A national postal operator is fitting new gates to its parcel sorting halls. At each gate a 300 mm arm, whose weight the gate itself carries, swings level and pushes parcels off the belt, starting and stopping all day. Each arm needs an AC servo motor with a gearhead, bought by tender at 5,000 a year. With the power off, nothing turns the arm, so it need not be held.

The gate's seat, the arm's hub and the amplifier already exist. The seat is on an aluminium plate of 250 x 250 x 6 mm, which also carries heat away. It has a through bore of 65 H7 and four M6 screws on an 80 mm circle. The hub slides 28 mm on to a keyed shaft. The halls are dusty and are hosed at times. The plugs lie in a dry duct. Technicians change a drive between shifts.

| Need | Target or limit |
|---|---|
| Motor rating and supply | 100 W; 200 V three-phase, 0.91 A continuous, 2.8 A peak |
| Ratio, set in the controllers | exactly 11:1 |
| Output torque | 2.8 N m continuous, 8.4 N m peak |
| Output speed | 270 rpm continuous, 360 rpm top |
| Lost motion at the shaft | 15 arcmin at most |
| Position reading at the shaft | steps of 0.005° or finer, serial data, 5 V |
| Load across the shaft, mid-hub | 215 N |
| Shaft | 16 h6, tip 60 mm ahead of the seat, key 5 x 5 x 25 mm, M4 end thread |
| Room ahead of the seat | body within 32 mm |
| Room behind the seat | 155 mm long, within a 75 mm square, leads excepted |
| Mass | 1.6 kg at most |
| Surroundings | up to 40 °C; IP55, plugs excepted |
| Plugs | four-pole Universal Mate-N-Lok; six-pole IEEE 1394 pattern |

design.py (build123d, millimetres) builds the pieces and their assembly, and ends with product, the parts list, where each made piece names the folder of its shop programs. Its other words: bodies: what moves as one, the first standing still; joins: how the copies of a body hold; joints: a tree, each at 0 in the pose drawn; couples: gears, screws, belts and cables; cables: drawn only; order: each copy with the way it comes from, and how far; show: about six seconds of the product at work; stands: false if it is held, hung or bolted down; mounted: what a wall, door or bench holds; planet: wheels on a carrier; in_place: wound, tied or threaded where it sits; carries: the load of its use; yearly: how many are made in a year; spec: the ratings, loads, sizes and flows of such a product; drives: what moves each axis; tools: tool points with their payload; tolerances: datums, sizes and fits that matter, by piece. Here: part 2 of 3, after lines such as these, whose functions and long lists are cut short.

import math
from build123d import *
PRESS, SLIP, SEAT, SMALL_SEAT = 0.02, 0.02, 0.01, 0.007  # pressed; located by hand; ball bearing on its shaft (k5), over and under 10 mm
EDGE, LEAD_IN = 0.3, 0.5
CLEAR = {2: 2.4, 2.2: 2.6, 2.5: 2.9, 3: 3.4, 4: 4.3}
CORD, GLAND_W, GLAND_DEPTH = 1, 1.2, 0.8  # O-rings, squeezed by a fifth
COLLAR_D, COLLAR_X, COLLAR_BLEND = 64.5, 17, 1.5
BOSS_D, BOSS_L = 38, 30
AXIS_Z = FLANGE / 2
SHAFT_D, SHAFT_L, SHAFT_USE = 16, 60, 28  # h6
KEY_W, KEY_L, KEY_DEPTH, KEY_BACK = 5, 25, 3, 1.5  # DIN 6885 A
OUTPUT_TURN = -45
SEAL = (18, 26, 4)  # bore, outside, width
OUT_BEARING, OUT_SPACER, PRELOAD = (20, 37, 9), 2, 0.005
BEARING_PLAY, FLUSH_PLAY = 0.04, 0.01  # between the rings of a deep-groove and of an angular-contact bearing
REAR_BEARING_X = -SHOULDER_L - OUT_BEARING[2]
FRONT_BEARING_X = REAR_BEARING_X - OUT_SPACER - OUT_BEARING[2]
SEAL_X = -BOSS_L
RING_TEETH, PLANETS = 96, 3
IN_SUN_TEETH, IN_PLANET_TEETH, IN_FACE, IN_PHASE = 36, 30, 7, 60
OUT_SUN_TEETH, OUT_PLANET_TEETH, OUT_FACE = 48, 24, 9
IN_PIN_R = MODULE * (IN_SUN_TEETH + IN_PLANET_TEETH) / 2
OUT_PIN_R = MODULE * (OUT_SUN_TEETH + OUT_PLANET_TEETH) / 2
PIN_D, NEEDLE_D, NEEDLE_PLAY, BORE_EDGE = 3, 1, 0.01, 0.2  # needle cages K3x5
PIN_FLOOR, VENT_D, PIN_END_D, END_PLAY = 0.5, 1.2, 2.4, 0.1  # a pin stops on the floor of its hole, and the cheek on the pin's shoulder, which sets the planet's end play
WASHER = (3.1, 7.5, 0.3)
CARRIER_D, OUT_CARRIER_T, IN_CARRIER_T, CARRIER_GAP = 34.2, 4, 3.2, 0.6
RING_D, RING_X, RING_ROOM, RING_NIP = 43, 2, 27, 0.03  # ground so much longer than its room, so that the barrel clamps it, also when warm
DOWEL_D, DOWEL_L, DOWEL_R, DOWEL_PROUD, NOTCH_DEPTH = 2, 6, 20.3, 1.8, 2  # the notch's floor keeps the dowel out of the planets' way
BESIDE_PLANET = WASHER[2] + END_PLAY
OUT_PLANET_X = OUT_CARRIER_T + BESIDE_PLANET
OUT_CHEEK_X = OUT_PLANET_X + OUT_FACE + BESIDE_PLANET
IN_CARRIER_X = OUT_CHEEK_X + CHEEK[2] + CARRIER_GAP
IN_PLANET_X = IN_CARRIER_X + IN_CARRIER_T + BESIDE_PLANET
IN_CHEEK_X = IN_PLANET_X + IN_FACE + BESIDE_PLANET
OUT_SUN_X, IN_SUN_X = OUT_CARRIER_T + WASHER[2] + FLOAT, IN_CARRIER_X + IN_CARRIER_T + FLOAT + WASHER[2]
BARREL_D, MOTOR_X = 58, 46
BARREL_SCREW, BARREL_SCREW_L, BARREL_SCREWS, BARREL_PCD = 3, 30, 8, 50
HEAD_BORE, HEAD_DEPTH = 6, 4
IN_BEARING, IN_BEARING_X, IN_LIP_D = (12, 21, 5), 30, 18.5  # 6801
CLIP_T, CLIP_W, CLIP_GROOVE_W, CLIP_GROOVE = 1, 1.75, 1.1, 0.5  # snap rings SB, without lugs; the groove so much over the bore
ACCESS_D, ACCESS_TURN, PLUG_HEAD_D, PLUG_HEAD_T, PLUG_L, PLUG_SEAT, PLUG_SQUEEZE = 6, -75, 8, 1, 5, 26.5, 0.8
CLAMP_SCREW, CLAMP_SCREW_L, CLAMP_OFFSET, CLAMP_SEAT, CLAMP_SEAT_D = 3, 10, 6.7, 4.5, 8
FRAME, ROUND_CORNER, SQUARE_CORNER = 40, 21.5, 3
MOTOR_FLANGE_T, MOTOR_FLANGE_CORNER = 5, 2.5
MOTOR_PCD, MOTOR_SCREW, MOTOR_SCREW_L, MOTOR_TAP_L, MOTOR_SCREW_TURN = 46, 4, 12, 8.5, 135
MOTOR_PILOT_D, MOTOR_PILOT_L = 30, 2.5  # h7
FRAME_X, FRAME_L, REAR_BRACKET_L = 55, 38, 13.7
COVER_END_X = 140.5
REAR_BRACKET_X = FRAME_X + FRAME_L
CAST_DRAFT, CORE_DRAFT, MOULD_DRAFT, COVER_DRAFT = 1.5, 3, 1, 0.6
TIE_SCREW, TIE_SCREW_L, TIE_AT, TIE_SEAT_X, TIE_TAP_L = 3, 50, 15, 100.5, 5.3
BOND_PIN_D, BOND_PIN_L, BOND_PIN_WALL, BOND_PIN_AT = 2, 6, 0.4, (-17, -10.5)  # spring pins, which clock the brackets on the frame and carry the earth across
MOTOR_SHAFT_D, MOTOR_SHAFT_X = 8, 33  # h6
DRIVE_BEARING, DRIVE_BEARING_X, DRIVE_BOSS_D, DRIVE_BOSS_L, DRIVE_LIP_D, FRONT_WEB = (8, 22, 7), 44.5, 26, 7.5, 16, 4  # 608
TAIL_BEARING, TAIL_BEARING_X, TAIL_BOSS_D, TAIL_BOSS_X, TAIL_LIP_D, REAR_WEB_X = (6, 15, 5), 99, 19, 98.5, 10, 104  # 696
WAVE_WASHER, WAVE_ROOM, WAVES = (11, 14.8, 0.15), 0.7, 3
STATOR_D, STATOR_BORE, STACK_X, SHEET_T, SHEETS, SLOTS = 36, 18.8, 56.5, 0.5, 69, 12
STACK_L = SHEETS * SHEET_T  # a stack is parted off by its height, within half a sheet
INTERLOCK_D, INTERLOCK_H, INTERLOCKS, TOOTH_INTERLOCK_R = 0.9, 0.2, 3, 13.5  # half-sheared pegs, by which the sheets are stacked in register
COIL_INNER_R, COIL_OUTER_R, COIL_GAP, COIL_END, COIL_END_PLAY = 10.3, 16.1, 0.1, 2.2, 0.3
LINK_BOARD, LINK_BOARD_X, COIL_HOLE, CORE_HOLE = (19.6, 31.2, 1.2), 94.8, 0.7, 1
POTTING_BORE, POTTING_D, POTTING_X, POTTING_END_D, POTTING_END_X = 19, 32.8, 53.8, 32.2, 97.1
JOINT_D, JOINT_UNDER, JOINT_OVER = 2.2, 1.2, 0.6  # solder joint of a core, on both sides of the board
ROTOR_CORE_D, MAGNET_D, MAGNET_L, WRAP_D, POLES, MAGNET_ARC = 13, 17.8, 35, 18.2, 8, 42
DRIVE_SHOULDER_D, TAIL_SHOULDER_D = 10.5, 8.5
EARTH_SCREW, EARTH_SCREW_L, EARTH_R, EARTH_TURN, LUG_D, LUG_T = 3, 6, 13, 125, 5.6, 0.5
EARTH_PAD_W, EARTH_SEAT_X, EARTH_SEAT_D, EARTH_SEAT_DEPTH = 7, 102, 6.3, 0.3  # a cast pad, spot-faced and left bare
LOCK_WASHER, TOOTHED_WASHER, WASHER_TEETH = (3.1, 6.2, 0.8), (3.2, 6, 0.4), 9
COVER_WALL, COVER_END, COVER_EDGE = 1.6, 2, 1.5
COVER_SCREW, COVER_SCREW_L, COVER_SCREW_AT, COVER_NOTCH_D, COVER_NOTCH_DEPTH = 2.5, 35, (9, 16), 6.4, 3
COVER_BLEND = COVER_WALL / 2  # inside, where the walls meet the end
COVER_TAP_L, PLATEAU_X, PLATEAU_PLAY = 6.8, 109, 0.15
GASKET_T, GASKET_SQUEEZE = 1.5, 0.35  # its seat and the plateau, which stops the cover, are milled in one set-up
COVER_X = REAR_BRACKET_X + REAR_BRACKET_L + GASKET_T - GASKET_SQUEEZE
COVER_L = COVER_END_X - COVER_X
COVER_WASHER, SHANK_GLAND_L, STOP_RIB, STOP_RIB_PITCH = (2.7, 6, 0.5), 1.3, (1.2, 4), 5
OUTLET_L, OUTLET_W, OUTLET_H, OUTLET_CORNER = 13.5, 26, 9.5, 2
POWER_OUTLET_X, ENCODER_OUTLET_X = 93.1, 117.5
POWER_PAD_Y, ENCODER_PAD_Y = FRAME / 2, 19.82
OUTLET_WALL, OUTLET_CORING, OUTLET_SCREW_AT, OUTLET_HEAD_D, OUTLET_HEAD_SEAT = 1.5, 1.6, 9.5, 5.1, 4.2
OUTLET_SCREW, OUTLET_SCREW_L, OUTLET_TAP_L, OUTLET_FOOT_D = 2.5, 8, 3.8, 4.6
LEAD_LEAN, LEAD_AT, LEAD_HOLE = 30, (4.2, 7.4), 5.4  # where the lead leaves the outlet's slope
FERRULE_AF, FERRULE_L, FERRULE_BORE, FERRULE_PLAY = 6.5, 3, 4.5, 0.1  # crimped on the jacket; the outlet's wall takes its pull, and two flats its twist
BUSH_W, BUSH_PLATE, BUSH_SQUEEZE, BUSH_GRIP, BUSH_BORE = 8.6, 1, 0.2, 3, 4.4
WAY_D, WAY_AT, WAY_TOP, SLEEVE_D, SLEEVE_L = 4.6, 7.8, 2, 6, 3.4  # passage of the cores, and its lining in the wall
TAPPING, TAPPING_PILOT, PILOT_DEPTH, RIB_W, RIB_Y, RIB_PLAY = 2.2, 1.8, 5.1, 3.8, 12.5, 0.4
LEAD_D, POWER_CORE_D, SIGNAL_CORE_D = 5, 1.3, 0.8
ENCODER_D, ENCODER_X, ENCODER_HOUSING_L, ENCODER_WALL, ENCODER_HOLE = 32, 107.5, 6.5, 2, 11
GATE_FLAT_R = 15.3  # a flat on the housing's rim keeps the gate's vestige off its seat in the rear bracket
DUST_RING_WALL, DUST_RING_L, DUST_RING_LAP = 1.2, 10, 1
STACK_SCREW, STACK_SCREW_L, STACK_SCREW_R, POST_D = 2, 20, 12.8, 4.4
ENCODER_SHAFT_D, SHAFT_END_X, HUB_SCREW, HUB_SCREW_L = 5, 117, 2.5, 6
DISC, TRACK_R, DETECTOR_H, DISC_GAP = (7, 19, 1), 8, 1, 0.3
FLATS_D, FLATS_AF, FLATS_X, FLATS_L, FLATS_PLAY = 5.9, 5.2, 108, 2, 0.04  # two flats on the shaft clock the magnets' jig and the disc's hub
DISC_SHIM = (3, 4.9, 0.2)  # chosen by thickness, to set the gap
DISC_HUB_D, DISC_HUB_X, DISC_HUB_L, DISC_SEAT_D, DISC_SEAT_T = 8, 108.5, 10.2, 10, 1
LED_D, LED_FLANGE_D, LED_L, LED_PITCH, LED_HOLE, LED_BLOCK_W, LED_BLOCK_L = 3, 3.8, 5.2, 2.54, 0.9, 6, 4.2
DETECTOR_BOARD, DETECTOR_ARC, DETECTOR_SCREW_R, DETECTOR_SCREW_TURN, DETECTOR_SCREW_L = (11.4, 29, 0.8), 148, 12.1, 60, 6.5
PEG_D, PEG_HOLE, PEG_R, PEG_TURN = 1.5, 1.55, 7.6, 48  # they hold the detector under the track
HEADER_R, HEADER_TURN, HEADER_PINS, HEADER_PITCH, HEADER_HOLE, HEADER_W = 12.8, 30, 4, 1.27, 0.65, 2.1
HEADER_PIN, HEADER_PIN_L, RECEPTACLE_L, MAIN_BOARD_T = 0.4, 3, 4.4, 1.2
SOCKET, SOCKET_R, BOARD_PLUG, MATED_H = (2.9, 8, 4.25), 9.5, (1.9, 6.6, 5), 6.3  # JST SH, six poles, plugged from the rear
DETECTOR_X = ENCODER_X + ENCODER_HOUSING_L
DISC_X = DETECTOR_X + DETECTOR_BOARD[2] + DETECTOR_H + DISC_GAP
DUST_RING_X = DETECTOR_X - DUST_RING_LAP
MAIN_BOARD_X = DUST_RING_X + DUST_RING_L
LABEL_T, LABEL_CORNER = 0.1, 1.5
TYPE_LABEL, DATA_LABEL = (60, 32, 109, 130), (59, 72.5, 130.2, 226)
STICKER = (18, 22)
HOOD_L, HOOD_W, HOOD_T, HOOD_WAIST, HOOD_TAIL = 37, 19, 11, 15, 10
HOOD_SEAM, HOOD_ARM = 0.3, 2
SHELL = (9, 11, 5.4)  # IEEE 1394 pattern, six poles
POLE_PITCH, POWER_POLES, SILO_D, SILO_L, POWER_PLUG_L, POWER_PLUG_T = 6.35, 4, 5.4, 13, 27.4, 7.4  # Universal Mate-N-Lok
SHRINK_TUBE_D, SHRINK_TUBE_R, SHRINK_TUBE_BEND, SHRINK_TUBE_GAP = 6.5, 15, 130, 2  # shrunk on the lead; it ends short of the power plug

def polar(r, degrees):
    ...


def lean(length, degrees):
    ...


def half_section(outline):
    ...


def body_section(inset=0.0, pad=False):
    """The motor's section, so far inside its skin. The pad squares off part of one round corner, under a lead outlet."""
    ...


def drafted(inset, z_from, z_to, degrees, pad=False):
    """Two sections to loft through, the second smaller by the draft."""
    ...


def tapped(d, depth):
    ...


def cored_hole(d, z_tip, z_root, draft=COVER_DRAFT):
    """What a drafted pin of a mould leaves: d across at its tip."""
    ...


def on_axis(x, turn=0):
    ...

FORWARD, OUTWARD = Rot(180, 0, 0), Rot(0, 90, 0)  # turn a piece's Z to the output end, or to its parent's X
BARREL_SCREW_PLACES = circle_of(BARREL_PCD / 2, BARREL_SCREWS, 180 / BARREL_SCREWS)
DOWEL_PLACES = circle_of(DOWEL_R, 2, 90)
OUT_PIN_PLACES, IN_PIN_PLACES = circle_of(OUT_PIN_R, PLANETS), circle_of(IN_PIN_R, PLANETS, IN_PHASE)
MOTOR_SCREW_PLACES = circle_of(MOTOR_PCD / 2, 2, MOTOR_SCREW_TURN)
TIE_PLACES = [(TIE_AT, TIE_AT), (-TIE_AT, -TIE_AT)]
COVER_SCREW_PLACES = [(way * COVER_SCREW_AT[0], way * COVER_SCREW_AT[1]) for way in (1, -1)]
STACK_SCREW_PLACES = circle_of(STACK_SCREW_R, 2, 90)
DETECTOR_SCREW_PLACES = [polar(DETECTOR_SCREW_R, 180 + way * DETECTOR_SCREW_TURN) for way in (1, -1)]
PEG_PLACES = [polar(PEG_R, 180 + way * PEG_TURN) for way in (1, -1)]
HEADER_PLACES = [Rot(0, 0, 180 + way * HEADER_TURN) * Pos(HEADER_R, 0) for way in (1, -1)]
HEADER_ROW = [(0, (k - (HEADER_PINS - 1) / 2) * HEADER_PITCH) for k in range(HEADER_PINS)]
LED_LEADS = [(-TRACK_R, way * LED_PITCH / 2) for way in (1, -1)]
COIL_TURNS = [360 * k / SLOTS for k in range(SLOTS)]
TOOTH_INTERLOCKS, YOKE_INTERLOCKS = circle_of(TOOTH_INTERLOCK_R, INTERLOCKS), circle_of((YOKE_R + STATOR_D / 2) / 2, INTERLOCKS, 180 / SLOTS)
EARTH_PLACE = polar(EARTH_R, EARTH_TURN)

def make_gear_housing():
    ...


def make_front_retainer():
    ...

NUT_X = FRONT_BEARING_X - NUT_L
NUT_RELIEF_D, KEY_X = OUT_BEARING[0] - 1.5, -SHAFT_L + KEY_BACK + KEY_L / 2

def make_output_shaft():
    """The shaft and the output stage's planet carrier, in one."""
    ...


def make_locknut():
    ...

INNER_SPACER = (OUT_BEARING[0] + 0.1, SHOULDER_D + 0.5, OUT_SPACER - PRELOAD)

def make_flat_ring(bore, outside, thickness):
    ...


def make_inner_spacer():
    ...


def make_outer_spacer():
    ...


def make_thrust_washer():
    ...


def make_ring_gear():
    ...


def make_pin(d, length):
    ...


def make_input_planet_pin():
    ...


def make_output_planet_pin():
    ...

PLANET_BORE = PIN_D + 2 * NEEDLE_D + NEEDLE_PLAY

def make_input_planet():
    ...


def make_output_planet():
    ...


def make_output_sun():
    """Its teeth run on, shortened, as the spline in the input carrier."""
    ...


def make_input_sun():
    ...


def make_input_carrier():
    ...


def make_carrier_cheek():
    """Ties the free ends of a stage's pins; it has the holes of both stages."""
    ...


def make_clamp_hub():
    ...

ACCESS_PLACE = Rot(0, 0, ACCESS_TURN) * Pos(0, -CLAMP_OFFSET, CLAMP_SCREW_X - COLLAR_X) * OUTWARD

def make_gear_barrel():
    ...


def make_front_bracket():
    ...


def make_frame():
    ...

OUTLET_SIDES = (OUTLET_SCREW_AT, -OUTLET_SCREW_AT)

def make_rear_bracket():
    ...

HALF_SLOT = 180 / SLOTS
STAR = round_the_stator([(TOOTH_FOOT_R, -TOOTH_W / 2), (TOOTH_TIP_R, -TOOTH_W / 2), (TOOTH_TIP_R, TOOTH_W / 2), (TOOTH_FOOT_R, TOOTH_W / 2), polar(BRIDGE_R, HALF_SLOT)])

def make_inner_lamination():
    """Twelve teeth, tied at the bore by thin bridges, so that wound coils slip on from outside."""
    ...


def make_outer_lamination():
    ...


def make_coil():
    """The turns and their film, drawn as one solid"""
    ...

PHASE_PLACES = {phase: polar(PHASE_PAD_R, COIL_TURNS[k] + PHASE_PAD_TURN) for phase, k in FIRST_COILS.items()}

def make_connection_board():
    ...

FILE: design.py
def make_potting():
    """Poured round a mandrel, after the lead's cores are soldered on. It beds the board and covers every live joint; the films that it leaves in the slots are not drawn"""
    front_z, board_z, end_z = (x - STACK_X for x in (POTTING_X, LINK_BOARD_X, POTTING_END_X))
    with BuildPart() as resin:
        revolve(half_section([(POTTING_BORE, front_z), (POTTING_D, front_z), (POTTING_D, STACK_L + COIL_END), (POTTING_END_D, end_z), (POTTING_BORE, end_z)]), Axis.Z)
        with BuildSketch():
            Circle(STATOR_D / 2)
            RegularPolygon(COIL_INNER_R, SLOTS, major_radius=False, rotation=HALF_SLOT, mode=Mode.SUBTRACT)
            Polygon(*STAR, align=None)
        extrude(amount=STACK_L, mode=Mode.SUBTRACT)
        with PolarLocations(0, SLOTS):
            add(make_coil(), mode=Mode.SUBTRACT)
        with Locations(*[(*p, STACK_L) for p in TOOTH_INTERLOCKS]):
            Cylinder(INTERLOCK_D / 2 + PRESS, 2 * COIL_END_PLAY, mode=Mode.SUBTRACT)
        with Locations((0, 0, board_z)):
            add(make_flat_ring(*LINK_BOARD), mode=Mode.SUBTRACT)
        with Locations(*[(*p, board_z - JOINT_UNDER) for p in PHASE_PLACES.values()]):
            for d, length in ((JOINT_D, JOINT_UNDER + LINK_BOARD[2] + JOINT_OVER), (POWER_CORE_D, end_z - board_z + JOINT_UNDER)):
                Cylinder(d / 2, length, align=(Align.CENTER, Align.CENTER, Align.MIN), mode=Mode.SUBTRACT)
    return resin.part


def along_rotor(outline):
    return [(p[0], p[1] - MOTOR_SHAFT_X, *p[2:]) for p in outline]


DRIVE_SHOULDER_X, TAIL_END_X, ROTOR_L = DRIVE_BEARING_X + DRIVE_BEARING[2], TAIL_BEARING_X + TAIL_BEARING[2] + LEAD_IN, SHAFT_END_X - MOTOR_SHAFT_X
ROTOR_FRONT = along_rotor([(MOTOR_SHAFT_D - SEAT, MOTOR_SHAFT_X, LEAD_IN), (MOTOR_SHAFT_D - SEAT, DRIVE_BEARING_X - LEAD_IN), (DRIVE_BEARING[0] + SMALL_SEAT, DRIVE_BEARING_X),
                           (DRIVE_BEARING[0] + SMALL_SEAT, DRIVE_SHOULDER_X), (DRIVE_SHOULDER_D, DRIVE_SHOULDER_X), (DRIVE_SHOULDER_D, STACK_X), (ROTOR_CORE_D, STACK_X)])
ROTOR_REAR = along_rotor([(ROTOR_CORE_D, STACK_X + MAGNET_L), (TAIL_SHOULDER_D, STACK_X + MAGNET_L), (TAIL_SHOULDER_D, TAIL_BEARING_X), (TAIL_BEARING[0] + SMALL_SEAT, TAIL_BEARING_X),
                          (TAIL_BEARING[0] + SMALL_SEAT, TAIL_END_X - LEAD_IN), (FLATS_D, TAIL_END_X), (FLATS_D, FLATS_X + FLATS_L - EDGE),
                          (ENCODER_SHAFT_D - SEAT, FLATS_X + FLATS_L), (ENCODER_SHAFT_D - SEAT, SHAFT_END_X, EDGE)])
HUB_TAP_L = HUB_SCREW_L - 0.5


def make_rotor_shaft():
    with BuildPart() as shaft:
        revolve(half_section([(0, 0), *ROTOR_FRONT, *ROTOR_REAR, (0, ROTOR_L)]), Axis.Z)
        with Locations((0, 0, FLATS_X - MOTOR_SHAFT_X)):
            with GridLocations(0, FLATS_AF + FLATS_D, 1, 2):
                Box(FLATS_D, FLATS_D, FLATS_L, align=(Align.CENTER, Align.CENTER, Align.MIN), mode=Mode.SUBTRACT)
        with Locations((0, 0, ROTOR_L)):
            add(tapped(HUB_SCREW, HUB_TAP_L), mode=Mode.SUBTRACT)
    return shaft.part


def make_magnet():
    with BuildPart() as magnet:
        revolve(half_section([(ROTOR_CORE_D + SLIP, 0), (MAGNET_D, 0), (MAGNET_D, MAGNET_L), (ROTOR_CORE_D + SLIP, MAGNET_L)]), Axis.Z, MAGNET_ARC)
    return magnet.part


# ================================================================ Encoder
ENCODER_STEP_D = ENCODER_D - 2 * DUST_RING_WALL - 0.1
ENCODER_STEP_Z, ENCODER_PLATE_Z = ENCODER_HOUSING_L - DUST_RING_LAP, ENCODER_HOUSING_L - ENCODER_WALL


def make_encoder_housing():
    with BuildPart() as housing:
        inner = ENCODER_D - 2 * ENCODER_WALL
        revolve(half_section([(ENCODER_D, 0), (ENCODER_D - 2 * lean(ENCODER_STEP_Z, MOULD_DRAFT), ENCODER_STEP_Z), (ENCODER_STEP_D, ENCODER_STEP_Z),
                              (ENCODER_STEP_D, ENCODER_HOUSING_L), (ENCODER_HOLE, ENCODER_HOUSING_L), (ENCODER_HOLE, ENCODER_PLATE_Z),
                              (inner - 2 * lean(ENCODER_PLATE_Z, CORE_DRAFT), ENCODER_PLATE_Z), (inner, 0)]), Axis.Z)
        split(bisect_by=Plane(Pos(GATE_FLAT_R, 0) * Rot(0, 90 - MOULD_DRAFT, 0)), keep=Keep.BOTTOM)
        with BuildSketch(Plane.XY.offset(ENCODER_PLATE_Z)):
            with Locations(*STACK_SCREW_PLACES, *DETECTOR_SCREW_PLACES):
                Circle(POST_D / 2)
        extrude(amount=-ENCODER_PLATE_Z, taper=MOULD_DRAFT)
        with Locations(*[(*p, ENCODER_HOUSING_L - EDGE) for p in PEG_PLACES]):
            add(make_pin(PEG_D, DETECTOR_BOARD[2] + 2 * EDGE))
        with Locations(*STACK_SCREW_PLACES):
            Hole(CLEAR[STACK_SCREW] / 2)
        with Locations(*DETECTOR_SCREW_PLACES):
            Hole(TAPPING_PILOT / 2)
        with Locations(*[Pos(0, 0, ENCODER_HOUSING_L) * p for p in HEADER_PLACES]):  # room for the solder joints
            Box(HEADER_W - LEAD_IN, HEADER_PINS * HEADER_PITCH, 2 * DUST_RING_LAP, mode=Mode.SUBTRACT)
    return housing.part


def make_dust_ring():
    """Closes the gap between housing and main board, and holds the lamp over the disc's track."""
    taper, bore = 2 * lean(DUST_RING_L, MOULD_DRAFT), ENCODER_D - 2 * DUST_RING_WALL
    with BuildPart() as ring:
        revolve(half_section([(bore, 0), (ENCODER_D, 0), (ENCODER_D - taper, DUST_RING_L), (bore - taper, DUST_RING_L)]), Axis.Z)
        with BuildSketch(Plane.XY.offset(DUST_RING_L)):
            with Locations(*[Rot(0, 0, a) * Pos(STACK_SCREW_R + POST_D / 2, 0) for a in (90, -90)]):
                SlotCenterToCenter(POST_D, POST_D)
            Circle((ENCODER_D - DUST_RING_WALL) / 2, mode=Mode.INTERSECT)
        extrude(amount=DUST_RING_LAP - DUST_RING_L, taper=MOULD_DRAFT)
        with BuildSketch(Plane.XY.offset(DUST_RING_L)):
            with Locations((-TRACK_R - LED_BLOCK_W, 0)):
                SlotCenterToCenter(2 * LED_BLOCK_W, LED_BLOCK_W)
            Circle((ENCODER_D - DUST_RING_WALL) / 2, mode=Mode.INTERSECT)
        extrude(amount=-LED_BLOCK_L, taper=MOULD_DRAFT)
        with Locations(*STACK_SCREW_PLACES):
            add(cored_hole(CLEAR[STACK_SCREW], DUST_RING_L, 0), mode=Mode.SUBTRACT)
        with Locations((-TRACK_R, 0, DUST_RING_L)):
            CounterBoreHole(LED_D / 2 + 0.1, LED_FLANGE_D / 2 + 0.1, 1)
    return ring.part


DISC_Z, DISC_HUB_BORE_L = DISC_X - DISC_HUB_X, SHAFT_END_X + DISC_SHIM[2] - DISC_HUB_X
HUB_SLOT_W, HUB_SLOT_L = FLATS_AF + FLATS_PLAY, FLATS_X + FLATS_L + EDGE - DISC_HUB_X
DISC_HUB_FRONT = [(DISC_HUB_D, 0, EDGE), (DISC_HUB_D, DISC_Z - DISC_SEAT_T), (DISC_SEAT_D, DISC_Z - DISC_SEAT_T)]
DISC_HUB_REAR = [(DISC_SEAT_D, DISC_Z), (DISC[0] - 2 * SLIP, DISC_Z), (DISC[0] - 2 * SLIP, DISC_HUB_L, EDGE)]
DISC_HUB_BORE = [(CLEAR[HUB_SCREW], DISC_HUB_BORE_L), (ENCODER_SHAFT_D, DISC_HUB_BORE_L), (ENCODER_SHAFT_D, 0, EDGE)]


def make_disc_hub():
    with BuildPart() as hub:
        revolve(half_section([*DISC_HUB_FRONT, *DISC_HUB_REAR, (CLEAR[HUB_SCREW], DISC_HUB_L), *DISC_HUB_BORE]), Axis.Z)
        Box(DISC_SEAT_D, HUB_SLOT_W, 2 * HUB_SLOT_L, mode=Mode.SUBTRACT)  # takes the shaft's flats
    return hub.part


HEADER_HOLES = [tuple((place * Pos(p)).position)[:2] for place in HEADER_PLACES for p in HEADER_ROW]


def make_detector_board():
    bore, outside, thickness = DETECTOR_BOARD
    with BuildPart() as board:
        section = half_section([(bore, 0), (outside, 0), (outside, thickness), (bore, thickness)])
        revolve(Rot(0, 0, 180 - DETECTOR_ARC / 2) * section, Axis.Z, DETECTOR_ARC)
        with Locations(*DETECTOR_SCREW_PLACES):
            Hole(CLEAR[STACK_SCREW] / 2)
        with Locations(*PEG_PLACES):
            Hole(PEG_HOLE / 2)
        with Locations(*HEADER_HOLES):
            Hole(HEADER_HOLE / 2)
    return board.part


def make_main_board():
    with BuildPart() as board:
        with BuildSketch():
            Circle(ENCODER_D / 2)
        extrude(amount=MAIN_BOARD_T)
        with Locations(*STACK_SCREW_PLACES):
            Hole(CLEAR[STACK_SCREW] / 2)
        with Locations(*HEADER_HOLES):
            Hole(HEADER_HOLE / 2)
        with Locations(*LED_LEADS):
            Hole(LED_HOLE / 2)
    return board.part


COVER_PAD_L = ENCODER_OUTLET_X + OUTLET_L - COVER_X
ENCODER_WAY_Z, ENCODER_SCREW_Z = (ENCODER_OUTLET_X + along - COVER_X for along in (WAY_AT, OUTLET_L / 2))


def cover_body(inset, pad_end, end):
    with BuildPart() as body:
        loft(drafted(inset, 0, pad_end, COVER_DRAFT, pad=True), ruled=True)
        loft(drafted(inset + lean(pad_end, COVER_DRAFT), pad_end, end, COVER_DRAFT), ruled=True)
    return body.part


def screw_notches(width):
    with BuildSketch() as notches:
        with Locations(*[(x, y + math.copysign(width / 2, y)) for x, y in COVER_SCREW_PLACES]):
            SlotCenterToCenter(width, width, rotation=90)
    return notches.sketch


def make_encoder_cover():
    with BuildPart() as room:
        add(cover_body(COVER_WALL, COVER_PAD_L - COVER_WALL, COVER_L - COVER_END))
        extrude(Pos(0, 0, COVER_L - COVER_NOTCH_DEPTH - COVER_END) * screw_notches(COVER_NOTCH_D + 2 * COVER_WALL), COVER_L, mode=Mode.SUBTRACT)
        fillet(room.faces().sort_by(Axis.Z)[-1].edges(), COVER_BLEND)
        with BuildSketch(Plane.XY.offset(ENCODER_SCREW_Z - RIB_W * 0.75)):  # ribs that take the outlet's screws
            with Locations(*[(RIB_Y + FRAME / 4, y) for y in OUTLET_SIDES]):
                Rectangle(FRAME / 2, RIB_W)
            Circle(ENCODER_D / 2 + RIB_PLAY, mode=Mode.SUBTRACT)
        extrude(amount=COVER_L, taper=-COVER_DRAFT, mode=Mode.SUBTRACT)
        with BuildSketch(Plane.XY.offset(PLATEAU_X - COVER_X)):  # ribs that land on the plateau, and set the gasket's squeeze
            with Locations(*[(x, y + math.copysign(STOP_RIB[1] / 2, y)) for x, y in COVER_SCREW_PLACES]):
                with GridLocations(STOP_RIB_PITCH, 0, 2, 1):
                    Rectangle(*STOP_RIB)
        extrude(amount=COVER_L, taper=-COVER_DRAFT, mode=Mode.SUBTRACT)
    with BuildPart() as cover:
        add(cover_body(0, COVER_PAD_L, COVER_L))
        fillet(cover.faces().sort_by(Axis.Z)[-1].edges(), COVER_EDGE)
        add(room.part, mode=Mode.SUBTRACT)
        extrude(Pos(0, 0, COVER_L - COVER_NOTCH_DEPTH) * screw_notches(COVER_NOTCH_D), COVER_L, mode=Mode.SUBTRACT)
        with Locations(*[(*p, COVER_L - COVER_NOTCH_DEPTH) for p in COVER_SCREW_PLACES]):  # an O-ring seals on each screw's plain shank
            CounterBoreHole(CLEAR[COVER_SCREW] / 2, COVER_SCREW / 2 + GLAND_DEPTH, SHANK_GLAND_L, COVER_END + EDGE)
        with Locations(Pos(FRAME / 2, 0, ENCODER_WAY_Z) * OUTWARD):
            Hole(SLEEVE_D / 2, SLEEVE_L)
        with Locations(*[Pos(ENCODER_PAD_Y, y, ENCODER_SCREW_Z) * OUTWARD for y in OUTLET_SIDES]):  # blind
            Hole(TAPPING_PILOT / 2, PILOT_DEPTH)
    return cover.part


def make_cover_gasket():
    with BuildPart() as gasket:
        extrude(body_section(PLATEAU_PLAY, pad=True), GASKET_T)
        extrude(body_section(COVER_WALL, pad=True), GASKET_T, mode=Mode.SUBTRACT)
    return gasket.part


# ================================================================ Lead outlets: X runs to the rear, Z outward
OUTLET_HOLES, OUTLET_FOOT_L = [(OUTLET_L / 2, y) for y in OUTLET_SIDES], BUSH_PLATE - BUSH_SQUEEZE
POCKET_H, FERRULE_END = OUTLET_H - OUTLET_WALL, OUTLET_WALL + FERRULE_L
JACKET_END = FERRULE_END + BUSH_GRIP
LEAD_PLACE = Pos(LEAD_AT[0], 0, LEAD_AT[1]) * Rot(0, -LEAD_LEAN, 0)  # the lead leaves forward and outward


def outlet_footprint():
    with BuildSketch() as footprint:
        with Locations((OUTLET_L / 2, 0)):
            RectangleRounded(OUTLET_L, OUTLET_W, OUTLET_CORNER)
    return footprint.sketch


def outlet_pocket(width, depth, wall=OUTLET_WALL):
    """Room in the outlet, up to a slope that lies square to the lead and so far under the outer one."""
    with BuildPart() as pocket:
        with BuildSketch():
            with Locations((OUTLET_L / 2, 0)):
                Rectangle(OUTLET_L - 2 * wall, width)
        extrude(amount=OUTLET_H - wall, taper=MOULD_DRAFT)
        split(bisect_by=Plane(LEAD_PLACE).offset(-depth), keep=Keep.BOTTOM)
    return pocket.part


def make_lead_outlet():
    with BuildPart() as outlet:
        extrude(outlet_footprint(), OUTLET_H, taper=MOULD_DRAFT)
        fillet(outlet.faces().sort_by(Axis.Z)[-1].edges(), 1)
        with BuildPart(mode=Mode.SUBTRACT):  # the slope
            with BuildSketch(Plane.XY.offset(OUTLET_H)):
                Rectangle(2 * OUTLET_L, BUSH_W)
            extrude(amount=-OUTLET_H, taper=MOULD_DRAFT)
            split(bisect_by=Plane(LEAD_PLACE), keep=Keep.TOP)
        add(outlet_pocket(BUSH_W, FERRULE_END), mode=Mode.SUBTRACT)
        add(outlet_pocket(FERRULE_AF + FERRULE_PLAY + 2 * lean(POCKET_H, MOULD_DRAFT), OUTLET_WALL), mode=Mode.SUBTRACT)
        with Locations(((LEAD_PLACE * Pos(0, 0, -OUTLET_WALL / 2)).position.X, 0)):
            Hole(LEAD_HOLE / 2)
        with BuildSketch():  # cored out beside the screws
            with Locations(*[(OUTLET_L / 2, math.copysign(OUTLET_W + BUSH_W, y) / 4) for y in OUTLET_SIDES]):
                with GridLocations(OUTLET_L - 2 * OUTLET_WALL - OUTLET_CORING, 0, 2, 1):
                    RectangleRounded(OUTLET_CORING, (OUTLET_W - BUSH_W) / 2 - 2 * OUTLET_WALL, LEAD_IN)
        extrude(amount=POCKET_H - LEAD_IN, taper=MOULD_DRAFT, mode=Mode.SUBTRACT)
        with Locations(*OUTLET_HOLES):  # the screws draw two feet down on the wall, which sets the bush's squeeze
            Cylinder(OUTLET_FOOT_D / 2, OUTLET_FOOT_L, align=(Align.CENTER, Align.CENTER, Align.MAX))
            add(cored_hole(OUTLET_HEAD_D, OUTLET_HEAD_SEAT, OUTLET_H), mode=Mode.SUBTRACT)
            add(cored_hole(CLEAR[OUTLET_SCREW], -OUTLET_FOOT_L, OUTLET_HEAD_SEAT), mode=Mode.SUBTRACT)
    return outlet.part


def make_lead_bush():
    """The outlet's gasket and the seal round the jacket, in one. It holds the ferrule against the outlet's wall."""
    with BuildPart() as bush:
        extrude(outlet_footprint(), -BUSH_PLATE)
        add(outlet_pocket(BUSH_W, FERRULE_END - BUSH_SQUEEZE))
        with Locations(LEAD_PLACE):
            Hole(BUSH_BORE / 2, JACKET_END)
        with Locations((WAY_AT, 0, -BUSH_PLATE - SLEEVE_L)):
            Cylinder(SLEEVE_D / 2 + BUSH_SQUEEZE, SLEEVE_L, align=(Align.CENTER, Align.CENTER, Align.MIN))
            Cylinder(WAY_D / 2, SLEEVE_L + BUSH_PLATE + WAY_TOP, align=(Align.CENTER, Align.CENTER, Align.MIN), mode=Mode.SUBTRACT)
        with Locations(*OUTLET_HOLES):
            Hole(OUTLET_FOOT_D / 2)
    return bush.part


# ================================================================ Bought parts
def make_cap_screw(d, length):
    head, key = {2.5: (4.5, 2), 3: (5.5, 2.5), 4: (7, 3)}[d]
    with BuildPart() as screw:
        revolve(half_section([(0, -length), (d, -length, d / 8), (d, 0), (head, 0), (head, d, d / 10), (0, d)]), Axis.Z)
        with BuildSketch(Plane.XY.offset(d)):
            RegularPolygon(key / 2, 6, major_radius=False)
        extrude(amount=-0.55 * d, mode=Mode.SUBTRACT)
    return screw.part


def make_pan_screw(d, length, point=0.0):
    head, high = {2: (4, 1.6), 2.2: (4.2, 1.8), 2.5: (5, 2.1), 3: (5.6, 2.4)}[d]
    with BuildPart() as screw:
        tip = [(d / 5, -length), (d, point - length)] if point else [(d, -length, d / 8)]
        revolve(half_section([(0, -length), *tip, (d, 0), (head, 0), (head, high), (0, high)]), Axis.Z)
        fillet(screw.faces().sort_by(Axis.Z)[-1].edges(), high / 2)
        with Locations((0, 0, high)):
            for turn in (0, 90):
                Box(head / 2, d / 4, high, rotation=(0, 0, turn), mode=Mode.SUBTRACT)
    return screw.part


def race_d(bearing):
    return bearing[0] + 0.32 * (bearing[1] - bearing[0])


def ball_track(bearing, play):
    race, middle = race_d(bearing) + play, bearing[2] / 2
    return [(race, middle - 1), (race - 1, middle - 0.5), (race - 1, middle + 0.5), (race, middle + 1)]


def make_inner_ring(bearing):
    bore, _, width = bearing
    with BuildPart() as ring:
        revolve(half_section([(bore, 0, EDGE), (race_d(bearing), 0), *ball_track(bearing, 0), (race_d(bearing), width), (bore, width, EDGE)]), Axis.Z)
    return ring.part


def make_outer_ring(bearing, play=BEARING_PLAY):
    """The outer ring with its balls and their cage or shields, as one"""
    bore, outside, width = bearing
    inside, shield = race_d(bearing) + BEARING_PLAY, outside - 0.22 * (outside - bore)
    with BuildPart() as ring:
        revolve(half_section([(inside, EDGE), (shield, EDGE), (shield, 0), (outside, 0, EDGE), (outside, width, EDGE), (shield, width), (shield, width - EDGE),
                              (inside, width - EDGE), *ball_track(bearing, play)[::-1]]), Axis.Z)
    return ring.part


def make_circlip(bearing):
    with BuildPart() as clip:
        add(make_flat_ring(bearing[1] + CLIP_GROOVE - 2 * CLIP_W, bearing[1] + CLIP_GROOVE, CLIP_T))
        Box(bearing[1], 3, 2 * CLIP_T, align=(Align.MIN, Align.CENTER, Align.CENTER), mode=Mode.SUBTRACT)
    return clip.part


def make_wave_washer():
    """Free, it stands 1.2 high; as it sits, it gives 14 N. Its waves are drawn as flat steps"""
    bore, outside, thickness = WAVE_WASHER
    with BuildPart() as washer:
        add(make_flat_ring(bore, outside, WAVE_ROOM))
        for z, start in ((0, 0), (thickness, 180 / WAVES)):
            with Locations((0, 0, z)):
                with PolarLocations(outside / 2, WAVES, start):
                    Box(outside / 2, bore / 2 - 1, WAVE_ROOM - thickness, align=(Align.CENTER, Align.CENTER, Align.MIN), mode=Mode.SUBTRACT)
    return washer.part


def make_o_ring(bore):
    with BuildPart() as ring:
        Torus((bore + CORD) / 2, CORD / 2)
    return ring.part


def make_lip_seal():
    bore, outside, width = SEAL
    with BuildPart() as seal:
        revolve(half_section([(bore + 1, 0), (outside, 0, EDGE), (outside, width, EDGE), (outside - 2, width), (outside - 2, 1), (bore + 3, 1), (bore + 2, width - 0.5),
                              (bore + 0.6, width - 0.5), (bore - 0.3, width - 1.2), (bore + 1, 1)]), Axis.Z)
    return seal.part


def make_needle_set(face):
    """Needles in their cage, drawn as the ring that they sweep"""
    return make_flat_ring(PIN_D, PLANET_BORE - NEEDLE_PLAY, face - 0.2)


def make_bond_pin():
    with BuildPart() as pin:
        add(make_pin(BOND_PIN_D + 2 * PRESS, BOND_PIN_L))
        Hole(BOND_PIN_D / 2 - BOND_PIN_WALL)
        Box(BOND_PIN_D, BOND_PIN_WALL / 2, BOND_PIN_L, align=(Align.MIN, Align.CENTER, Align.MIN), mode=Mode.SUBTRACT)
    return pin.part


def make_toothed_washer():
    """As it sits, with its twisted teeth pressed flat."""
    _, outside, thickness = TOOTHED_WASHER
    with BuildPart() as washer:
        add(make_flat_ring(*TOOTHED_WASHER))
        with PolarLocations(outside / 2, WASHER_TEETH):
            Box(1.4, thickness, 3 * thickness, mode=Mode.SUBTRACT)
    return washer.part


def make_lead_ferrule():
    """As crimped."""
    with BuildPart() as ferrule:
        with BuildSketch():
            RegularPolygon(FERRULE_AF / 2, 6, major_radius=False)
            Circle(FERRULE_BORE / 2, mode=Mode.SUBTRACT)
        extrude(amount=FERRULE_L)
    return ferrule.part


def make_key():
    with BuildPart() as key:
        with BuildSketch():
            SlotOverall(KEY_L, KEY_W)
        extrude(amount=KEY_W)
        chamfer(key.edges().filter_by(Plane.XY), 0.2)
    return key.part


def make_access_plug():
    with BuildPart() as plug:
        revolve(half_section([(0, -PLUG_L), (ACCESS_D + PLUG_SQUEEZE, -PLUG_L, PLUG_SQUEEZE), (ACCESS_D + PLUG_SQUEEZE, 0), (PLUG_HEAD_D - 0.2, 0), (PLUG_HEAD_D - 0.2, PLUG_HEAD_T, EDGE),
                              (0, PLUG_HEAD_T)]), Axis.Z)
    return plug.part


LUG_TAIL = 6.5


def make_earth_lug():
    with BuildPart() as lug:
        add(make_flat_ring(EARTH_SCREW + 0.2, LUG_D, LUG_T))
        with Locations((LUG_D / 2 - LUG_T, 0, 0)):
            Box(1.5, 2, LUG_T, align=(Align.MIN, Align.CENTER, Align.MIN))
        with Locations((LUG_TAIL, 0, 0)):
            Box(LUG_TAIL - LUG_D / 2 - LUG_T, 2, 2, align=(Align.MAX, Align.CENTER, Align.MIN))
    return lug.part


def make_lamp():
    with BuildPart() as lamp:
        revolve(half_section([(0, 0), (LED_FLANGE_D, 0), (LED_FLANGE_D, 1), (LED_D, 1), (LED_D, LED_L), (0, LED_L)]), Axis.Z)
        fillet(lamp.faces().sort_by(Axis.Z)[-1].edges(), LED_D / 2 - 0.1)
        with GridLocations(0, LED_PITCH, 1, 2):
            Box(0.5, 0.5, MAIN_BOARD_T + 0.8, align=(Align.CENTER, Align.CENTER, Align.MAX))
    return lamp.part


def make_board_stacker():
    span, tail = MAIN_BOARD_X - RECEPTACLE_L - DETECTOR_X - DETECTOR_BOARD[2], DETECTOR_BOARD[2] + 0.6
    with BuildPart() as stacker:
        with Locations((0, 0, 0), (0, 0, span - 1 - EDGE)):
            Box(HEADER_W, HEADER_PINS * HEADER_PITCH, 1, align=(Align.CENTER, Align.CENTER, Align.MIN))
        with Locations(*[(*p, -tail) for p in HEADER_ROW]):
            Box(HEADER_PIN, HEADER_PIN, tail + span + HEADER_PIN_L, align=(Align.CENTER, Align.CENTER, Align.MIN))
    return stacker.part


def make_board_receptacle():
    with BuildPart() as receptacle:
        Box(HEADER_W, HEADER_PINS * HEADER_PITCH, RECEPTACLE_L, align=(Align.CENTER, Align.CENTER, Align.MAX))
        with Locations(*HEADER_ROW):
            Box(HEADER_PIN, HEADER_PIN, MAIN_BOARD_T + 0.6, align=(Align.CENTER, Align.CENTER, Align.MIN))
        with Locations(*[(*p, -RECEPTACLE_L) for p in HEADER_ROW]):
            Box(HEADER_PIN - PRESS, HEADER_PIN - PRESS, HEADER_PIN_L + LEAD_IN, align=(Align.CENTER, Align.CENTER, Align.MIN), mode=Mode.SUBTRACT)
    return receptacle.part


def make_board_socket():
    with BuildPart() as socket:
        Box(*SOCKET, align=(Align.CENTER, Align.CENTER, Align.MIN))
        with Locations((0, 0, MATED_H)):
            Box(*BOARD_PLUG, align=(Align.CENTER, Align.CENTER, Align.MAX), mode=Mode.SUBTRACT)
    return socket.part


def make_board_plug():
    with BuildPart() as plug:
        Box(BOARD_PLUG[0], BOARD_PLUG[1] + 2 * PRESS, BOARD_PLUG[2], align=(Align.CENTER, Align.CENTER, Align.MAX))
        Box(BOARD_PLUG[0] + 0.6, SOCKET[1], 1, align=(Align.CENTER, Align.CENTER, Align.MAX))
    return plug.part


def make_side_label(label):
    _, length, start, end = label
    with BuildPart() as film:
        with BuildSketch():
            add(body_section(-LABEL_T))
            add(body_section(), mode=Mode.SUBTRACT)
            Polygon((0, 0), polar(FRAME, start), polar(2 * FRAME, (start + end) / 2), polar(FRAME, end), align=None, mode=Mode.INTERSECT)
        extrude(amount=length)
        facing = Plane((0, 0, length / 2), x_dir=(0, 0, 1), z_dir=polar(1, (start + end) / 2))
        span = facing.to_local_coords(film.part).bounding_box()
        with BuildSketch(facing):  # its round corners
            with Locations((0, span.center().Y)):
                RectangleRounded(length, span.size.Y - 2 * LABEL_T, LABEL_CORNER)
        extrude(amount=FRAME, mode=Mode.INTERSECT)
    return film.part


def make_rear_label():
    with BuildPart() as film:
        with BuildSketch():
            RectangleRounded(*STICKER, 0.5)
        extrude(amount=LABEL_T)
    return film.part

def make_encoder_plug_hood():
    """X runs from the hood's face toward the lead."""
    with BuildPart() as hood:
        with BuildSketch():
            side = [(0, HOOD_W / 2), (0.5 * HOOD_L, HOOD_W / 2), (0.57 * HOOD_L, HOOD_WAIST / 2), (0.72 * HOOD_L, HOOD_WAIST / 2), (0.75 * HOOD_L, HOOD_WAIST / 2 - 1),
                    (HOOD_L, HOOD_TAIL / 2)]
            Polygon(*[(x, -y) for x, y in side], *side[::-1], align=None)
        extrude(amount=HOOD_T / 2, both=True)
        chamfer(hood.edges().filter_by(Plane.XY), 0.8)
        with BuildSketch():  # the seam between its two shells
            Polygon(*[(x, -y) for x, y in side], *side[::-1], align=None)
            offset(amount=-HOOD_SEAM, kind=Kind.INTERSECTION, mode=Mode.SUBTRACT)
        extrude(amount=HOOD_SEAM / 2, both=True, mode=Mode.SUBTRACT)
        with GridLocations(0, HOOD_W - HOOD_ARM, 1, 2):  # the two latch arms
            Box(9, HOOD_ARM, HOOD_T / 2)
        with BuildSketch():  # and their thumb tabs
            for way in (1, -1):
                Polygon(*[(x * HOOD_L, way * (HOOD_WAIST / 2 + y)) for x, y in ((0.58, -1), (0.72, -1), (0.72, 1.2), (0.58, 0))[::way]], align=None)
        extrude(amount=HOOD_T / 4, both=True)
        with Locations(Pos(HOOD_L, 0, 0) * OUTWARD):
            Hole(LEAD_D / 2, LEAD_D)
    return hood.part


def shell_section(inset):
    w, h = SHELL[1] / 2 - inset, SHELL[2] / 2 - inset
    with BuildSketch(Plane.YZ) as section:
        Polygon((-w, -h), (w - 1.5, -h), (w, 1.5 - h), (w, h - 1.5), (w - 1.5, h), (-w, h), align=None)
    return section.sketch


def make_encoder_plug_shell():
    with BuildPart() as shell:
        extrude(shell_section(0), -SHELL[0])
        extrude(shell_section(0.4), -SHELL[0], mode=Mode.SUBTRACT)
        with Locations((-SHELL[0] / 2, 0)):
            with GridLocations(0, SHELL[1] / 2.5, 1, 2):
                Box(1.2, 1.2, SHELL[2], mode=Mode.SUBTRACT)
    return shell.part


def make_encoder_plug_insert():
    with BuildPart() as insert:
        extrude(shell_section(0.4), -SHELL[0])
        extrude(Pos(-SHELL[0], 0, 0) * shell_section(0), -2)
        with Locations((-SHELL[0], 0)):
            Box(SHELL[0], SHELL[1] - 4, 1.6, mode=Mode.SUBTRACT)
    return insert.part


def make_power_plug():
    """X runs from the mouths of the four poles toward the lead."""
    width = POWER_POLES * POLE_PITCH + 1
    with BuildPart() as plug:
        with Locations((SILO_L, 0)):
            Box(POWER_PLUG_L - SILO_L, width, POWER_PLUG_T, align=(Align.MIN, Align.CENTER, Align.CENTER))
        chamfer(plug.edges().filter_by(Axis.X), 0.8)
        with BuildSketch(Plane.YZ):
            with GridLocations(POLE_PITCH, 0, POWER_POLES, 1):
                Circle(SILO_D / 2)
                Circle(SILO_D / 2 - 0.7, mode=Mode.SUBTRACT)
        extrude(amount=SILO_L)
        with BuildSketch():  # the two latches
            for way in (1, -1):
                Polygon(*[(x, way * (width / 2 + y)) for x, y in ((2, 1.5), (5, 3.5), (5, 2.7), (POWER_PLUG_L - 3, 2.7), (POWER_PLUG_L - 3, 1.5), (SILO_L + 6, 1.5),
                                                                  (SILO_L + 6, -1), (SILO_L + 3, -1), (SILO_L + 3, 1.5))[::-way]], align=None)
        extrude(amount=2, both=True)
        with Locations(Pos(POWER_PLUG_L, 0, 0) * OUTWARD):
            Hole(LEAD_D / 2, LEAD_D)
    return plug.part


def make_plug_sleeve():
    """Bent with the lead."""
    with BuildPart() as sleeve:
        with BuildSketch(Plane.YZ):
            Circle(SHRINK_TUBE_D / 2)
            Circle(LEAD_D / 2, mode=Mode.SUBTRACT)
        revolve(axis=Axis((0, -SHRINK_TUBE_R, 0), (0, 0, -1)), revolution_arc=SHRINK_TUBE_BEND)
    return sleeve.part


# ================================================================ Where the pieces stand
def outlet_place(x, pad_y):
    return Location(Plane((x, pad_y + OUTLET_FOOT_L, AXIS_Z), x_dir=(1, 0, 0), z_dir=(0, 1, 0)))


def places(x, points, turn=0):
    return [on_axis(x, turn) * Pos(p) for p in points]


POWER_OUTLET, ENCODER_OUTLET = outlet_place(POWER_OUTLET_X, POWER_PAD_Y), outlet_place(ENCODER_OUTLET_X, ENCODER_PAD_Y)
ENCODER_PLUG = Location(Plane((11, 80, 72), x_dir=(35, 6, -9), z_dir=(9, -21, 21)))
POWER_PLUG = Location(Plane((28, 62, 48), x_dir=(-2, 27, 0), z_dir=(13.5, 1, 27)))
OUT_PLANET_PLACES = [on_axis(OUT_PLANET_X, OUTPUT_TURN + 360 * k / PLANETS) * Pos(OUT_PIN_R, 0) for k in range(PLANETS)]
IN_PLANET_PLACES = [on_axis(IN_PLANET_X, OUTPUT_TURN + IN_PHASE + 360 * k / PLANETS) * Pos(IN_PIN_R, 0) for k in range(PLANETS)]
WASHER_PLACES = [*(p * Pos(0, 0, z) for z in (-BESIDE_PLANET, OUT_FACE + END_PLAY) for p in OUT_PLANET_PLACES), on_axis(OUT_CARRIER_T),
                 *(p * Pos(0, 0, z) for z in (-BESIDE_PLANET, IN_FACE + END_PLAY) for p in IN_PLANET_PLACES), on_axis(IN_SUN_X - WASHER[2])]
ACCESS = on_axis(COLLAR_X) * ACCESS_PLACE
LUG_PLACE = on_axis(EARTH_SEAT_X - TOOTHED_WASHER[2]) * Pos(EARTH_PLACE) * Rot(0, 0, EARTH_TURN - 104) * FORWARD
SOCKET_PLACE = on_axis(MAIN_BOARD_X + MAIN_BOARD_T) * Pos(SOCKET_R, 0)
BOARD_PLUG_PLACE = SOCKET_PLACE * Pos(0, 0, MATED_H)
COVER_SCREW_SEATS = places(COVER_END_X - COVER_NOTCH_DEPTH, COVER_SCREW_PLACES)
STACK = [on_axis(STACK_X + k * SHEET_T) for k in range(SHEETS)]

if __name__ == "__main__":
    washer, cheek, inner_sheet, outer_sheet = make_thrust_washer(), make_carrier_cheek(), make_inner_lamination(), make_outer_lamination()
    out_planet, in_planet, coil, magnet = make_output_planet(), make_input_planet(), make_coil(), make_magnet()
    outlet, bush, stacker = make_lead_outlet(), make_lead_bush(), make_board_stacker()
    assembly = Compound(children=[
        on_axis(0) * make_gear_housing(),  # Gear housing-1
        on_axis(-BOSS_L) * make_front_retainer(),  # Front retainer-1
        on_axis(SEAL_X) * make_lip_seal(),  # Output seal-1
        on_axis(0, OUTPUT_TURN) * make_output_shaft(),  # Output shaft-1
        on_axis(KEY_X, OUTPUT_TURN) * Pos(SHAFT_D / 2 - KEY_DEPTH, 0) * OUTWARD * make_key(),  # Key-1
        on_axis(NUT_X + PRELOAD) * make_locknut(),  # Locknut-1
        *[on_axis(x) * make_inner_ring(OUT_BEARING) for x in (FRONT_BEARING_X + PRELOAD, REAR_BEARING_X)],  # Output bearing inner ring
        *[on_axis(x) * make_outer_ring(OUT_BEARING, FLUSH_PLAY) for x in (FRONT_BEARING_X, REAR_BEARING_X)],  # Output bearing outer ring
        on_axis(REAR_BEARING_X - INNER_SPACER[2]) * make_inner_spacer(),  # Inner spacer-1
        on_axis(REAR_BEARING_X - OUT_SPACER) * make_outer_spacer(),  # Outer spacer-1
        on_axis(RING_X) * make_ring_gear(),  # Ring gear-1
        *[p * make_pin(DOWEL_D + SEAT, DOWEL_L) for p in places(RING_X + DOWEL_PROUD - DOWEL_L, DOWEL_PLACES)],  # Ring dowel
        on_axis(COLLAR_X - GLAND_DEPTH / 2) * make_o_ring(RING_D),  # Barrel O-ring-1
        *[p * out_planet for p in OUT_PLANET_PLACES],  # Output planet
        *[p * Pos(0, 0, 0.1) * make_needle_set(OUT_FACE) for p in OUT_PLANET_PLACES],  # Output needle set
        *[p * make_output_planet_pin() for p in places(PIN_FLOOR, OUT_PIN_PLACES, OUTPUT_TURN)],  # Output planet pin
        *[p * washer for p in WASHER_PLACES],  # Thrust washer
        *[on_axis(x, OUTPUT_TURN) * cheek for x in (OUT_CHEEK_X, IN_CHEEK_X)],  # Carrier cheek
        on_axis(OUT_SUN_X, OUTPUT_TURN + 180 / OUT_SUN_TEETH) * make_output_sun(),  # Output sun-1
        on_axis(IN_CARRIER_X, OUTPUT_TURN) * make_input_carrier(),  # Input carrier-1
        *[p * in_planet for p in IN_PLANET_PLACES],  # Input planet
        *[p * Pos(0, 0, 0.1) * make_needle_set(IN_FACE) for p in IN_PLANET_PLACES],  # Input needle set
        *[p * make_input_planet_pin() for p in places(IN_CARRIER_X + PIN_FLOOR, IN_PIN_PLACES, OUTPUT_TURN)],  # Input planet pin
        on_axis(IN_SUN_X, OUTPUT_TURN + IN_PHASE + 180 / IN_SUN_TEETH) * make_input_sun(),  # Input sun-1
        on_axis(IN_SUN_X, ACCESS_TURN) * make_clamp_hub(),  # Clamp hub-1
        ACCESS * Pos(0, 0, CLAMP_SEAT) * make_cap_screw(CLAMP_SCREW, CLAMP_SCREW_L),  # Clamp screw-1
        on_axis(IN_BEARING_X) * make_inner_ring(IN_BEARING),  # Input bearing inner ring-1
        on_axis(IN_BEARING_X) * make_outer_ring(IN_BEARING),  # Input bearing outer ring-1
        on_axis(IN_BEARING_X + IN_BEARING[2]) * make_circlip(IN_BEARING),  # Input circlip-1
        on_axis(COLLAR_X) * make_gear_barrel(),  # Gear barrel-1
        *[p * make_cap_screw(BARREL_SCREW, BARREL_SCREW_L) for p in places(MOTOR_X - HEAD_DEPTH, BARREL_SCREW_PLACES)],  # Barrel screw
        ACCESS * Pos(0, 0, PLUG_SEAT) * make_access_plug(),  # Access plug-1
        on_axis(MOTOR_X - GLAND_DEPTH / 2) * make_o_ring(MOTOR_PILOT_D),  # Motor O-ring-1
        *[p * make_cap_screw(MOTOR_SCREW, MOTOR_SCREW_L) for p in places(MOTOR_X + MOTOR_FLANGE_T, MOTOR_SCREW_PLACES)],  # Motor screw
        on_axis(MOTOR_X) * make_front_bracket(),  # Front bracket-1
        on_axis(DRIVE_BEARING_X) * make_inner_ring(DRIVE_BEARING),  # Drive bearing inner ring-1
        on_axis(DRIVE_BEARING_X) * make_outer_ring(DRIVE_BEARING),  # Drive bearing outer ring-1
        on_axis(DRIVE_SHOULDER_X) * make_circlip(DRIVE_BEARING),  # Drive circlip-1
        on_axis(FRAME_X) * make_frame(),  # Frame-1
        *[on_axis(x - BOND_PIN_L / 2) * Pos(BOND_PIN_AT) * make_bond_pin() for x in (FRAME_X, REAR_BRACKET_X)],  # Bond pin
        *[p * inner_sheet for p in STACK],  # Inner lamination
        *[p * outer_sheet for p in STACK],  # Outer lamination
        *[on_axis(STACK_X, a) * coil for a in COIL_TURNS],  # Coil
        on_axis(LINK_BOARD_X) * make_connection_board(),  # Connection board-1
        on_axis(STACK_X) * make_potting(),  # Stator potting-1
        on_axis(MOTOR_SHAFT_X) * make_rotor_shaft(),  # Rotor shaft-1
        *[on_axis(STACK_X, 360 * k / POLES - MAGNET_ARC / 2) * magnet for k in range(POLES)],  # Magnet
        on_axis(STACK_X) * make_flat_ring(MAGNET_D + SLIP, WRAP_D, MAGNET_L),  # Magnet wrap-1
        on_axis(TAIL_BEARING_X) * make_inner_ring(TAIL_BEARING),  # Tail bearing inner ring-1
        on_axis(TAIL_BEARING_X) * make_outer_ring(TAIL_BEARING),  # Tail bearing outer ring-1
        on_axis(TAIL_BEARING_X + TAIL_BEARING[2]) * make_wave_washer(),  # Wave washer-1
        on_axis(REAR_BRACKET_X) * make_rear_bracket(),  # Rear bracket-1
        *[p * make_cap_screw(TIE_SCREW, TIE_SCREW_L) for p in places(TIE_SEAT_X, TIE_PLACES)],  # Tie screw
        LUG_PLACE * Pos(0, 0, -TOOTHED_WASHER[2]) * make_toothed_washer(),  # Toothed washer-1
        LUG_PLACE * make_earth_lug(),  # Earth lug-1
        LUG_PLACE * Pos(0, 0, LUG_T) * make_flat_ring(*LOCK_WASHER),  # Earth washer-1
        LUG_PLACE * Pos(0, 0, LUG_T + LOCK_WASHER[2]) * make_pan_screw(EARTH_SCREW, EARTH_SCREW_L),  # Earth screw-1
        on_axis(ENCODER_X) * make_encoder_housing(),  # Encoder housing-1
        on_axis(DETECTOR_X) * make_detector_board(),  # Detector board-1
        *[p * make_pan_screw(TAPPING, DETECTOR_SCREW_L, 1.7) for p in places(DETECTOR_X + DETECTOR_BOARD[2], DETECTOR_SCREW_PLACES)],  # Detector screw
        *[on_axis(DETECTOR_X + DETECTOR_BOARD[2]) * p * stacker for p in HEADER_PLACES],  # Board stacker
        on_axis(SHAFT_END_X) * make_flat_ring(*DISC_SHIM),  # Disc shim-1
        on_axis(DISC_HUB_X) * make_disc_hub(),  # Disc hub-1
        on_axis(DISC_X) * make_flat_ring(*DISC),  # Code disc-1
        on_axis(DISC_HUB_X + DISC_HUB_L) * make_pan_screw(HUB_SCREW, HUB_SCREW_L),  # Hub screw-1
        on_axis(DUST_RING_X) * make_dust_ring(),  # Dust ring-1
        on_axis(MAIN_BOARD_X) * Pos(-TRACK_R, 0) * FORWARD * make_lamp(),  # Encoder lamp-1
        on_axis(MAIN_BOARD_X) * make_main_board(),  # Main board-1
        *[on_axis(MAIN_BOARD_X) * p * make_board_receptacle() for p in HEADER_PLACES],  # Board receptacle
        *[p * make_pan_screw(STACK_SCREW, STACK_SCREW_L) for p in places(MAIN_BOARD_X + MAIN_BOARD_T, STACK_SCREW_PLACES)],  # Encoder screw
        SOCKET_PLACE * make_board_socket(),  # Board socket-1
        BOARD_PLUG_PLACE * make_board_plug(),  # Board plug-1
        on_axis((REAR_BRACKET_X + REAR_BRACKET_L + COVER_X - GASKET_T) / 2) * make_cover_gasket(),  # Cover gasket-1
        on_axis(COVER_X) * make_encoder_cover(),  # Encoder cover-1
        *[p * Pos(0, 0, CORD / 2 - SHANK_GLAND_L) * make_o_ring(COVER_SCREW) for p in COVER_SCREW_SEATS],  # Cover screw seal
        *[p * make_flat_ring(*COVER_WASHER) for p in COVER_SCREW_SEATS],  # Cover washer
        *[p * Pos(0, 0, COVER_WASHER[2]) * make_cap_screw(COVER_SCREW, COVER_SCREW_L) for p in COVER_SCREW_SEATS],  # Cover screw
        *[p * bush for p in (POWER_OUTLET, ENCODER_OUTLET)],  # Lead bush
        *[p * LEAD_PLACE * Pos(0, 0, -FERRULE_END) * make_lead_ferrule() for p in (POWER_OUTLET, ENCODER_OUTLET)],  # Lead ferrule
        *[p * outlet for p in (POWER_OUTLET, ENCODER_OUTLET)],  # Lead outlet
        *[POWER_OUTLET * Pos(*p, OUTLET_HEAD_SEAT) * make_cap_screw(OUTLET_SCREW, OUTLET_SCREW_L) for p in OUTLET_HOLES],  # Power outlet screw
        *[ENCODER_OUTLET * Pos(*p, OUTLET_HEAD_SEAT) * make_pan_screw(TAPPING, 9.5, 1.7) for p in OUTLET_HOLES],  # Encoder outlet screw
        on_axis(TYPE_LABEL[0]) * make_side_label(TYPE_LABEL),  # Type label-1
        on_axis(DATA_LABEL[0]) * make_side_label(DATA_LABEL),  # Data label-1
        on_axis(COVER_END_X) * make_rear_label(),  # Rear label-1
        ENCODER_PLUG * make_encoder_plug_hood(),  # Encoder plug hood-1
        ENCODER_PLUG * make_encoder_plug_shell(),  # Encoder plug shell-1
        ENCODER_PLUG * make_encoder_plug_insert(),  # Encoder plug insert-1
        POWER_PLUG * make_power_plug(),  # Power plug-1
        POWER_PLUG * Pos(POWER_PLUG_L + SHRINK_TUBE_GAP, 0) * make_plug_sleeve(),  # Plug sleeve-1
    ])


# ================================================================ The product
def copies(name, last, first=1):
    return [f"{name}-{k}" for k in range(first, last + 1)]


def point(place, *offset):
    return [round(v, 3) for v in (place * Pos(*offset)).position]


def heading(place, *way):
    return [round(v, 4) for v in ((place * Pos(*way)).position - place.position).normalized()]


def made(name, material, finish, **more):
    return {name: {"folder": name.lower().replace(" ", "_"), "material": material, "finish": finish, **more}}


def bought(name, what, finish=None, material=None, grams=None, **more):
    given = {"finish": finish, "material": material, "grams": grams}
    return {name: {"bought": what, **{k: v for k, v in given.items() if v}, **more}}
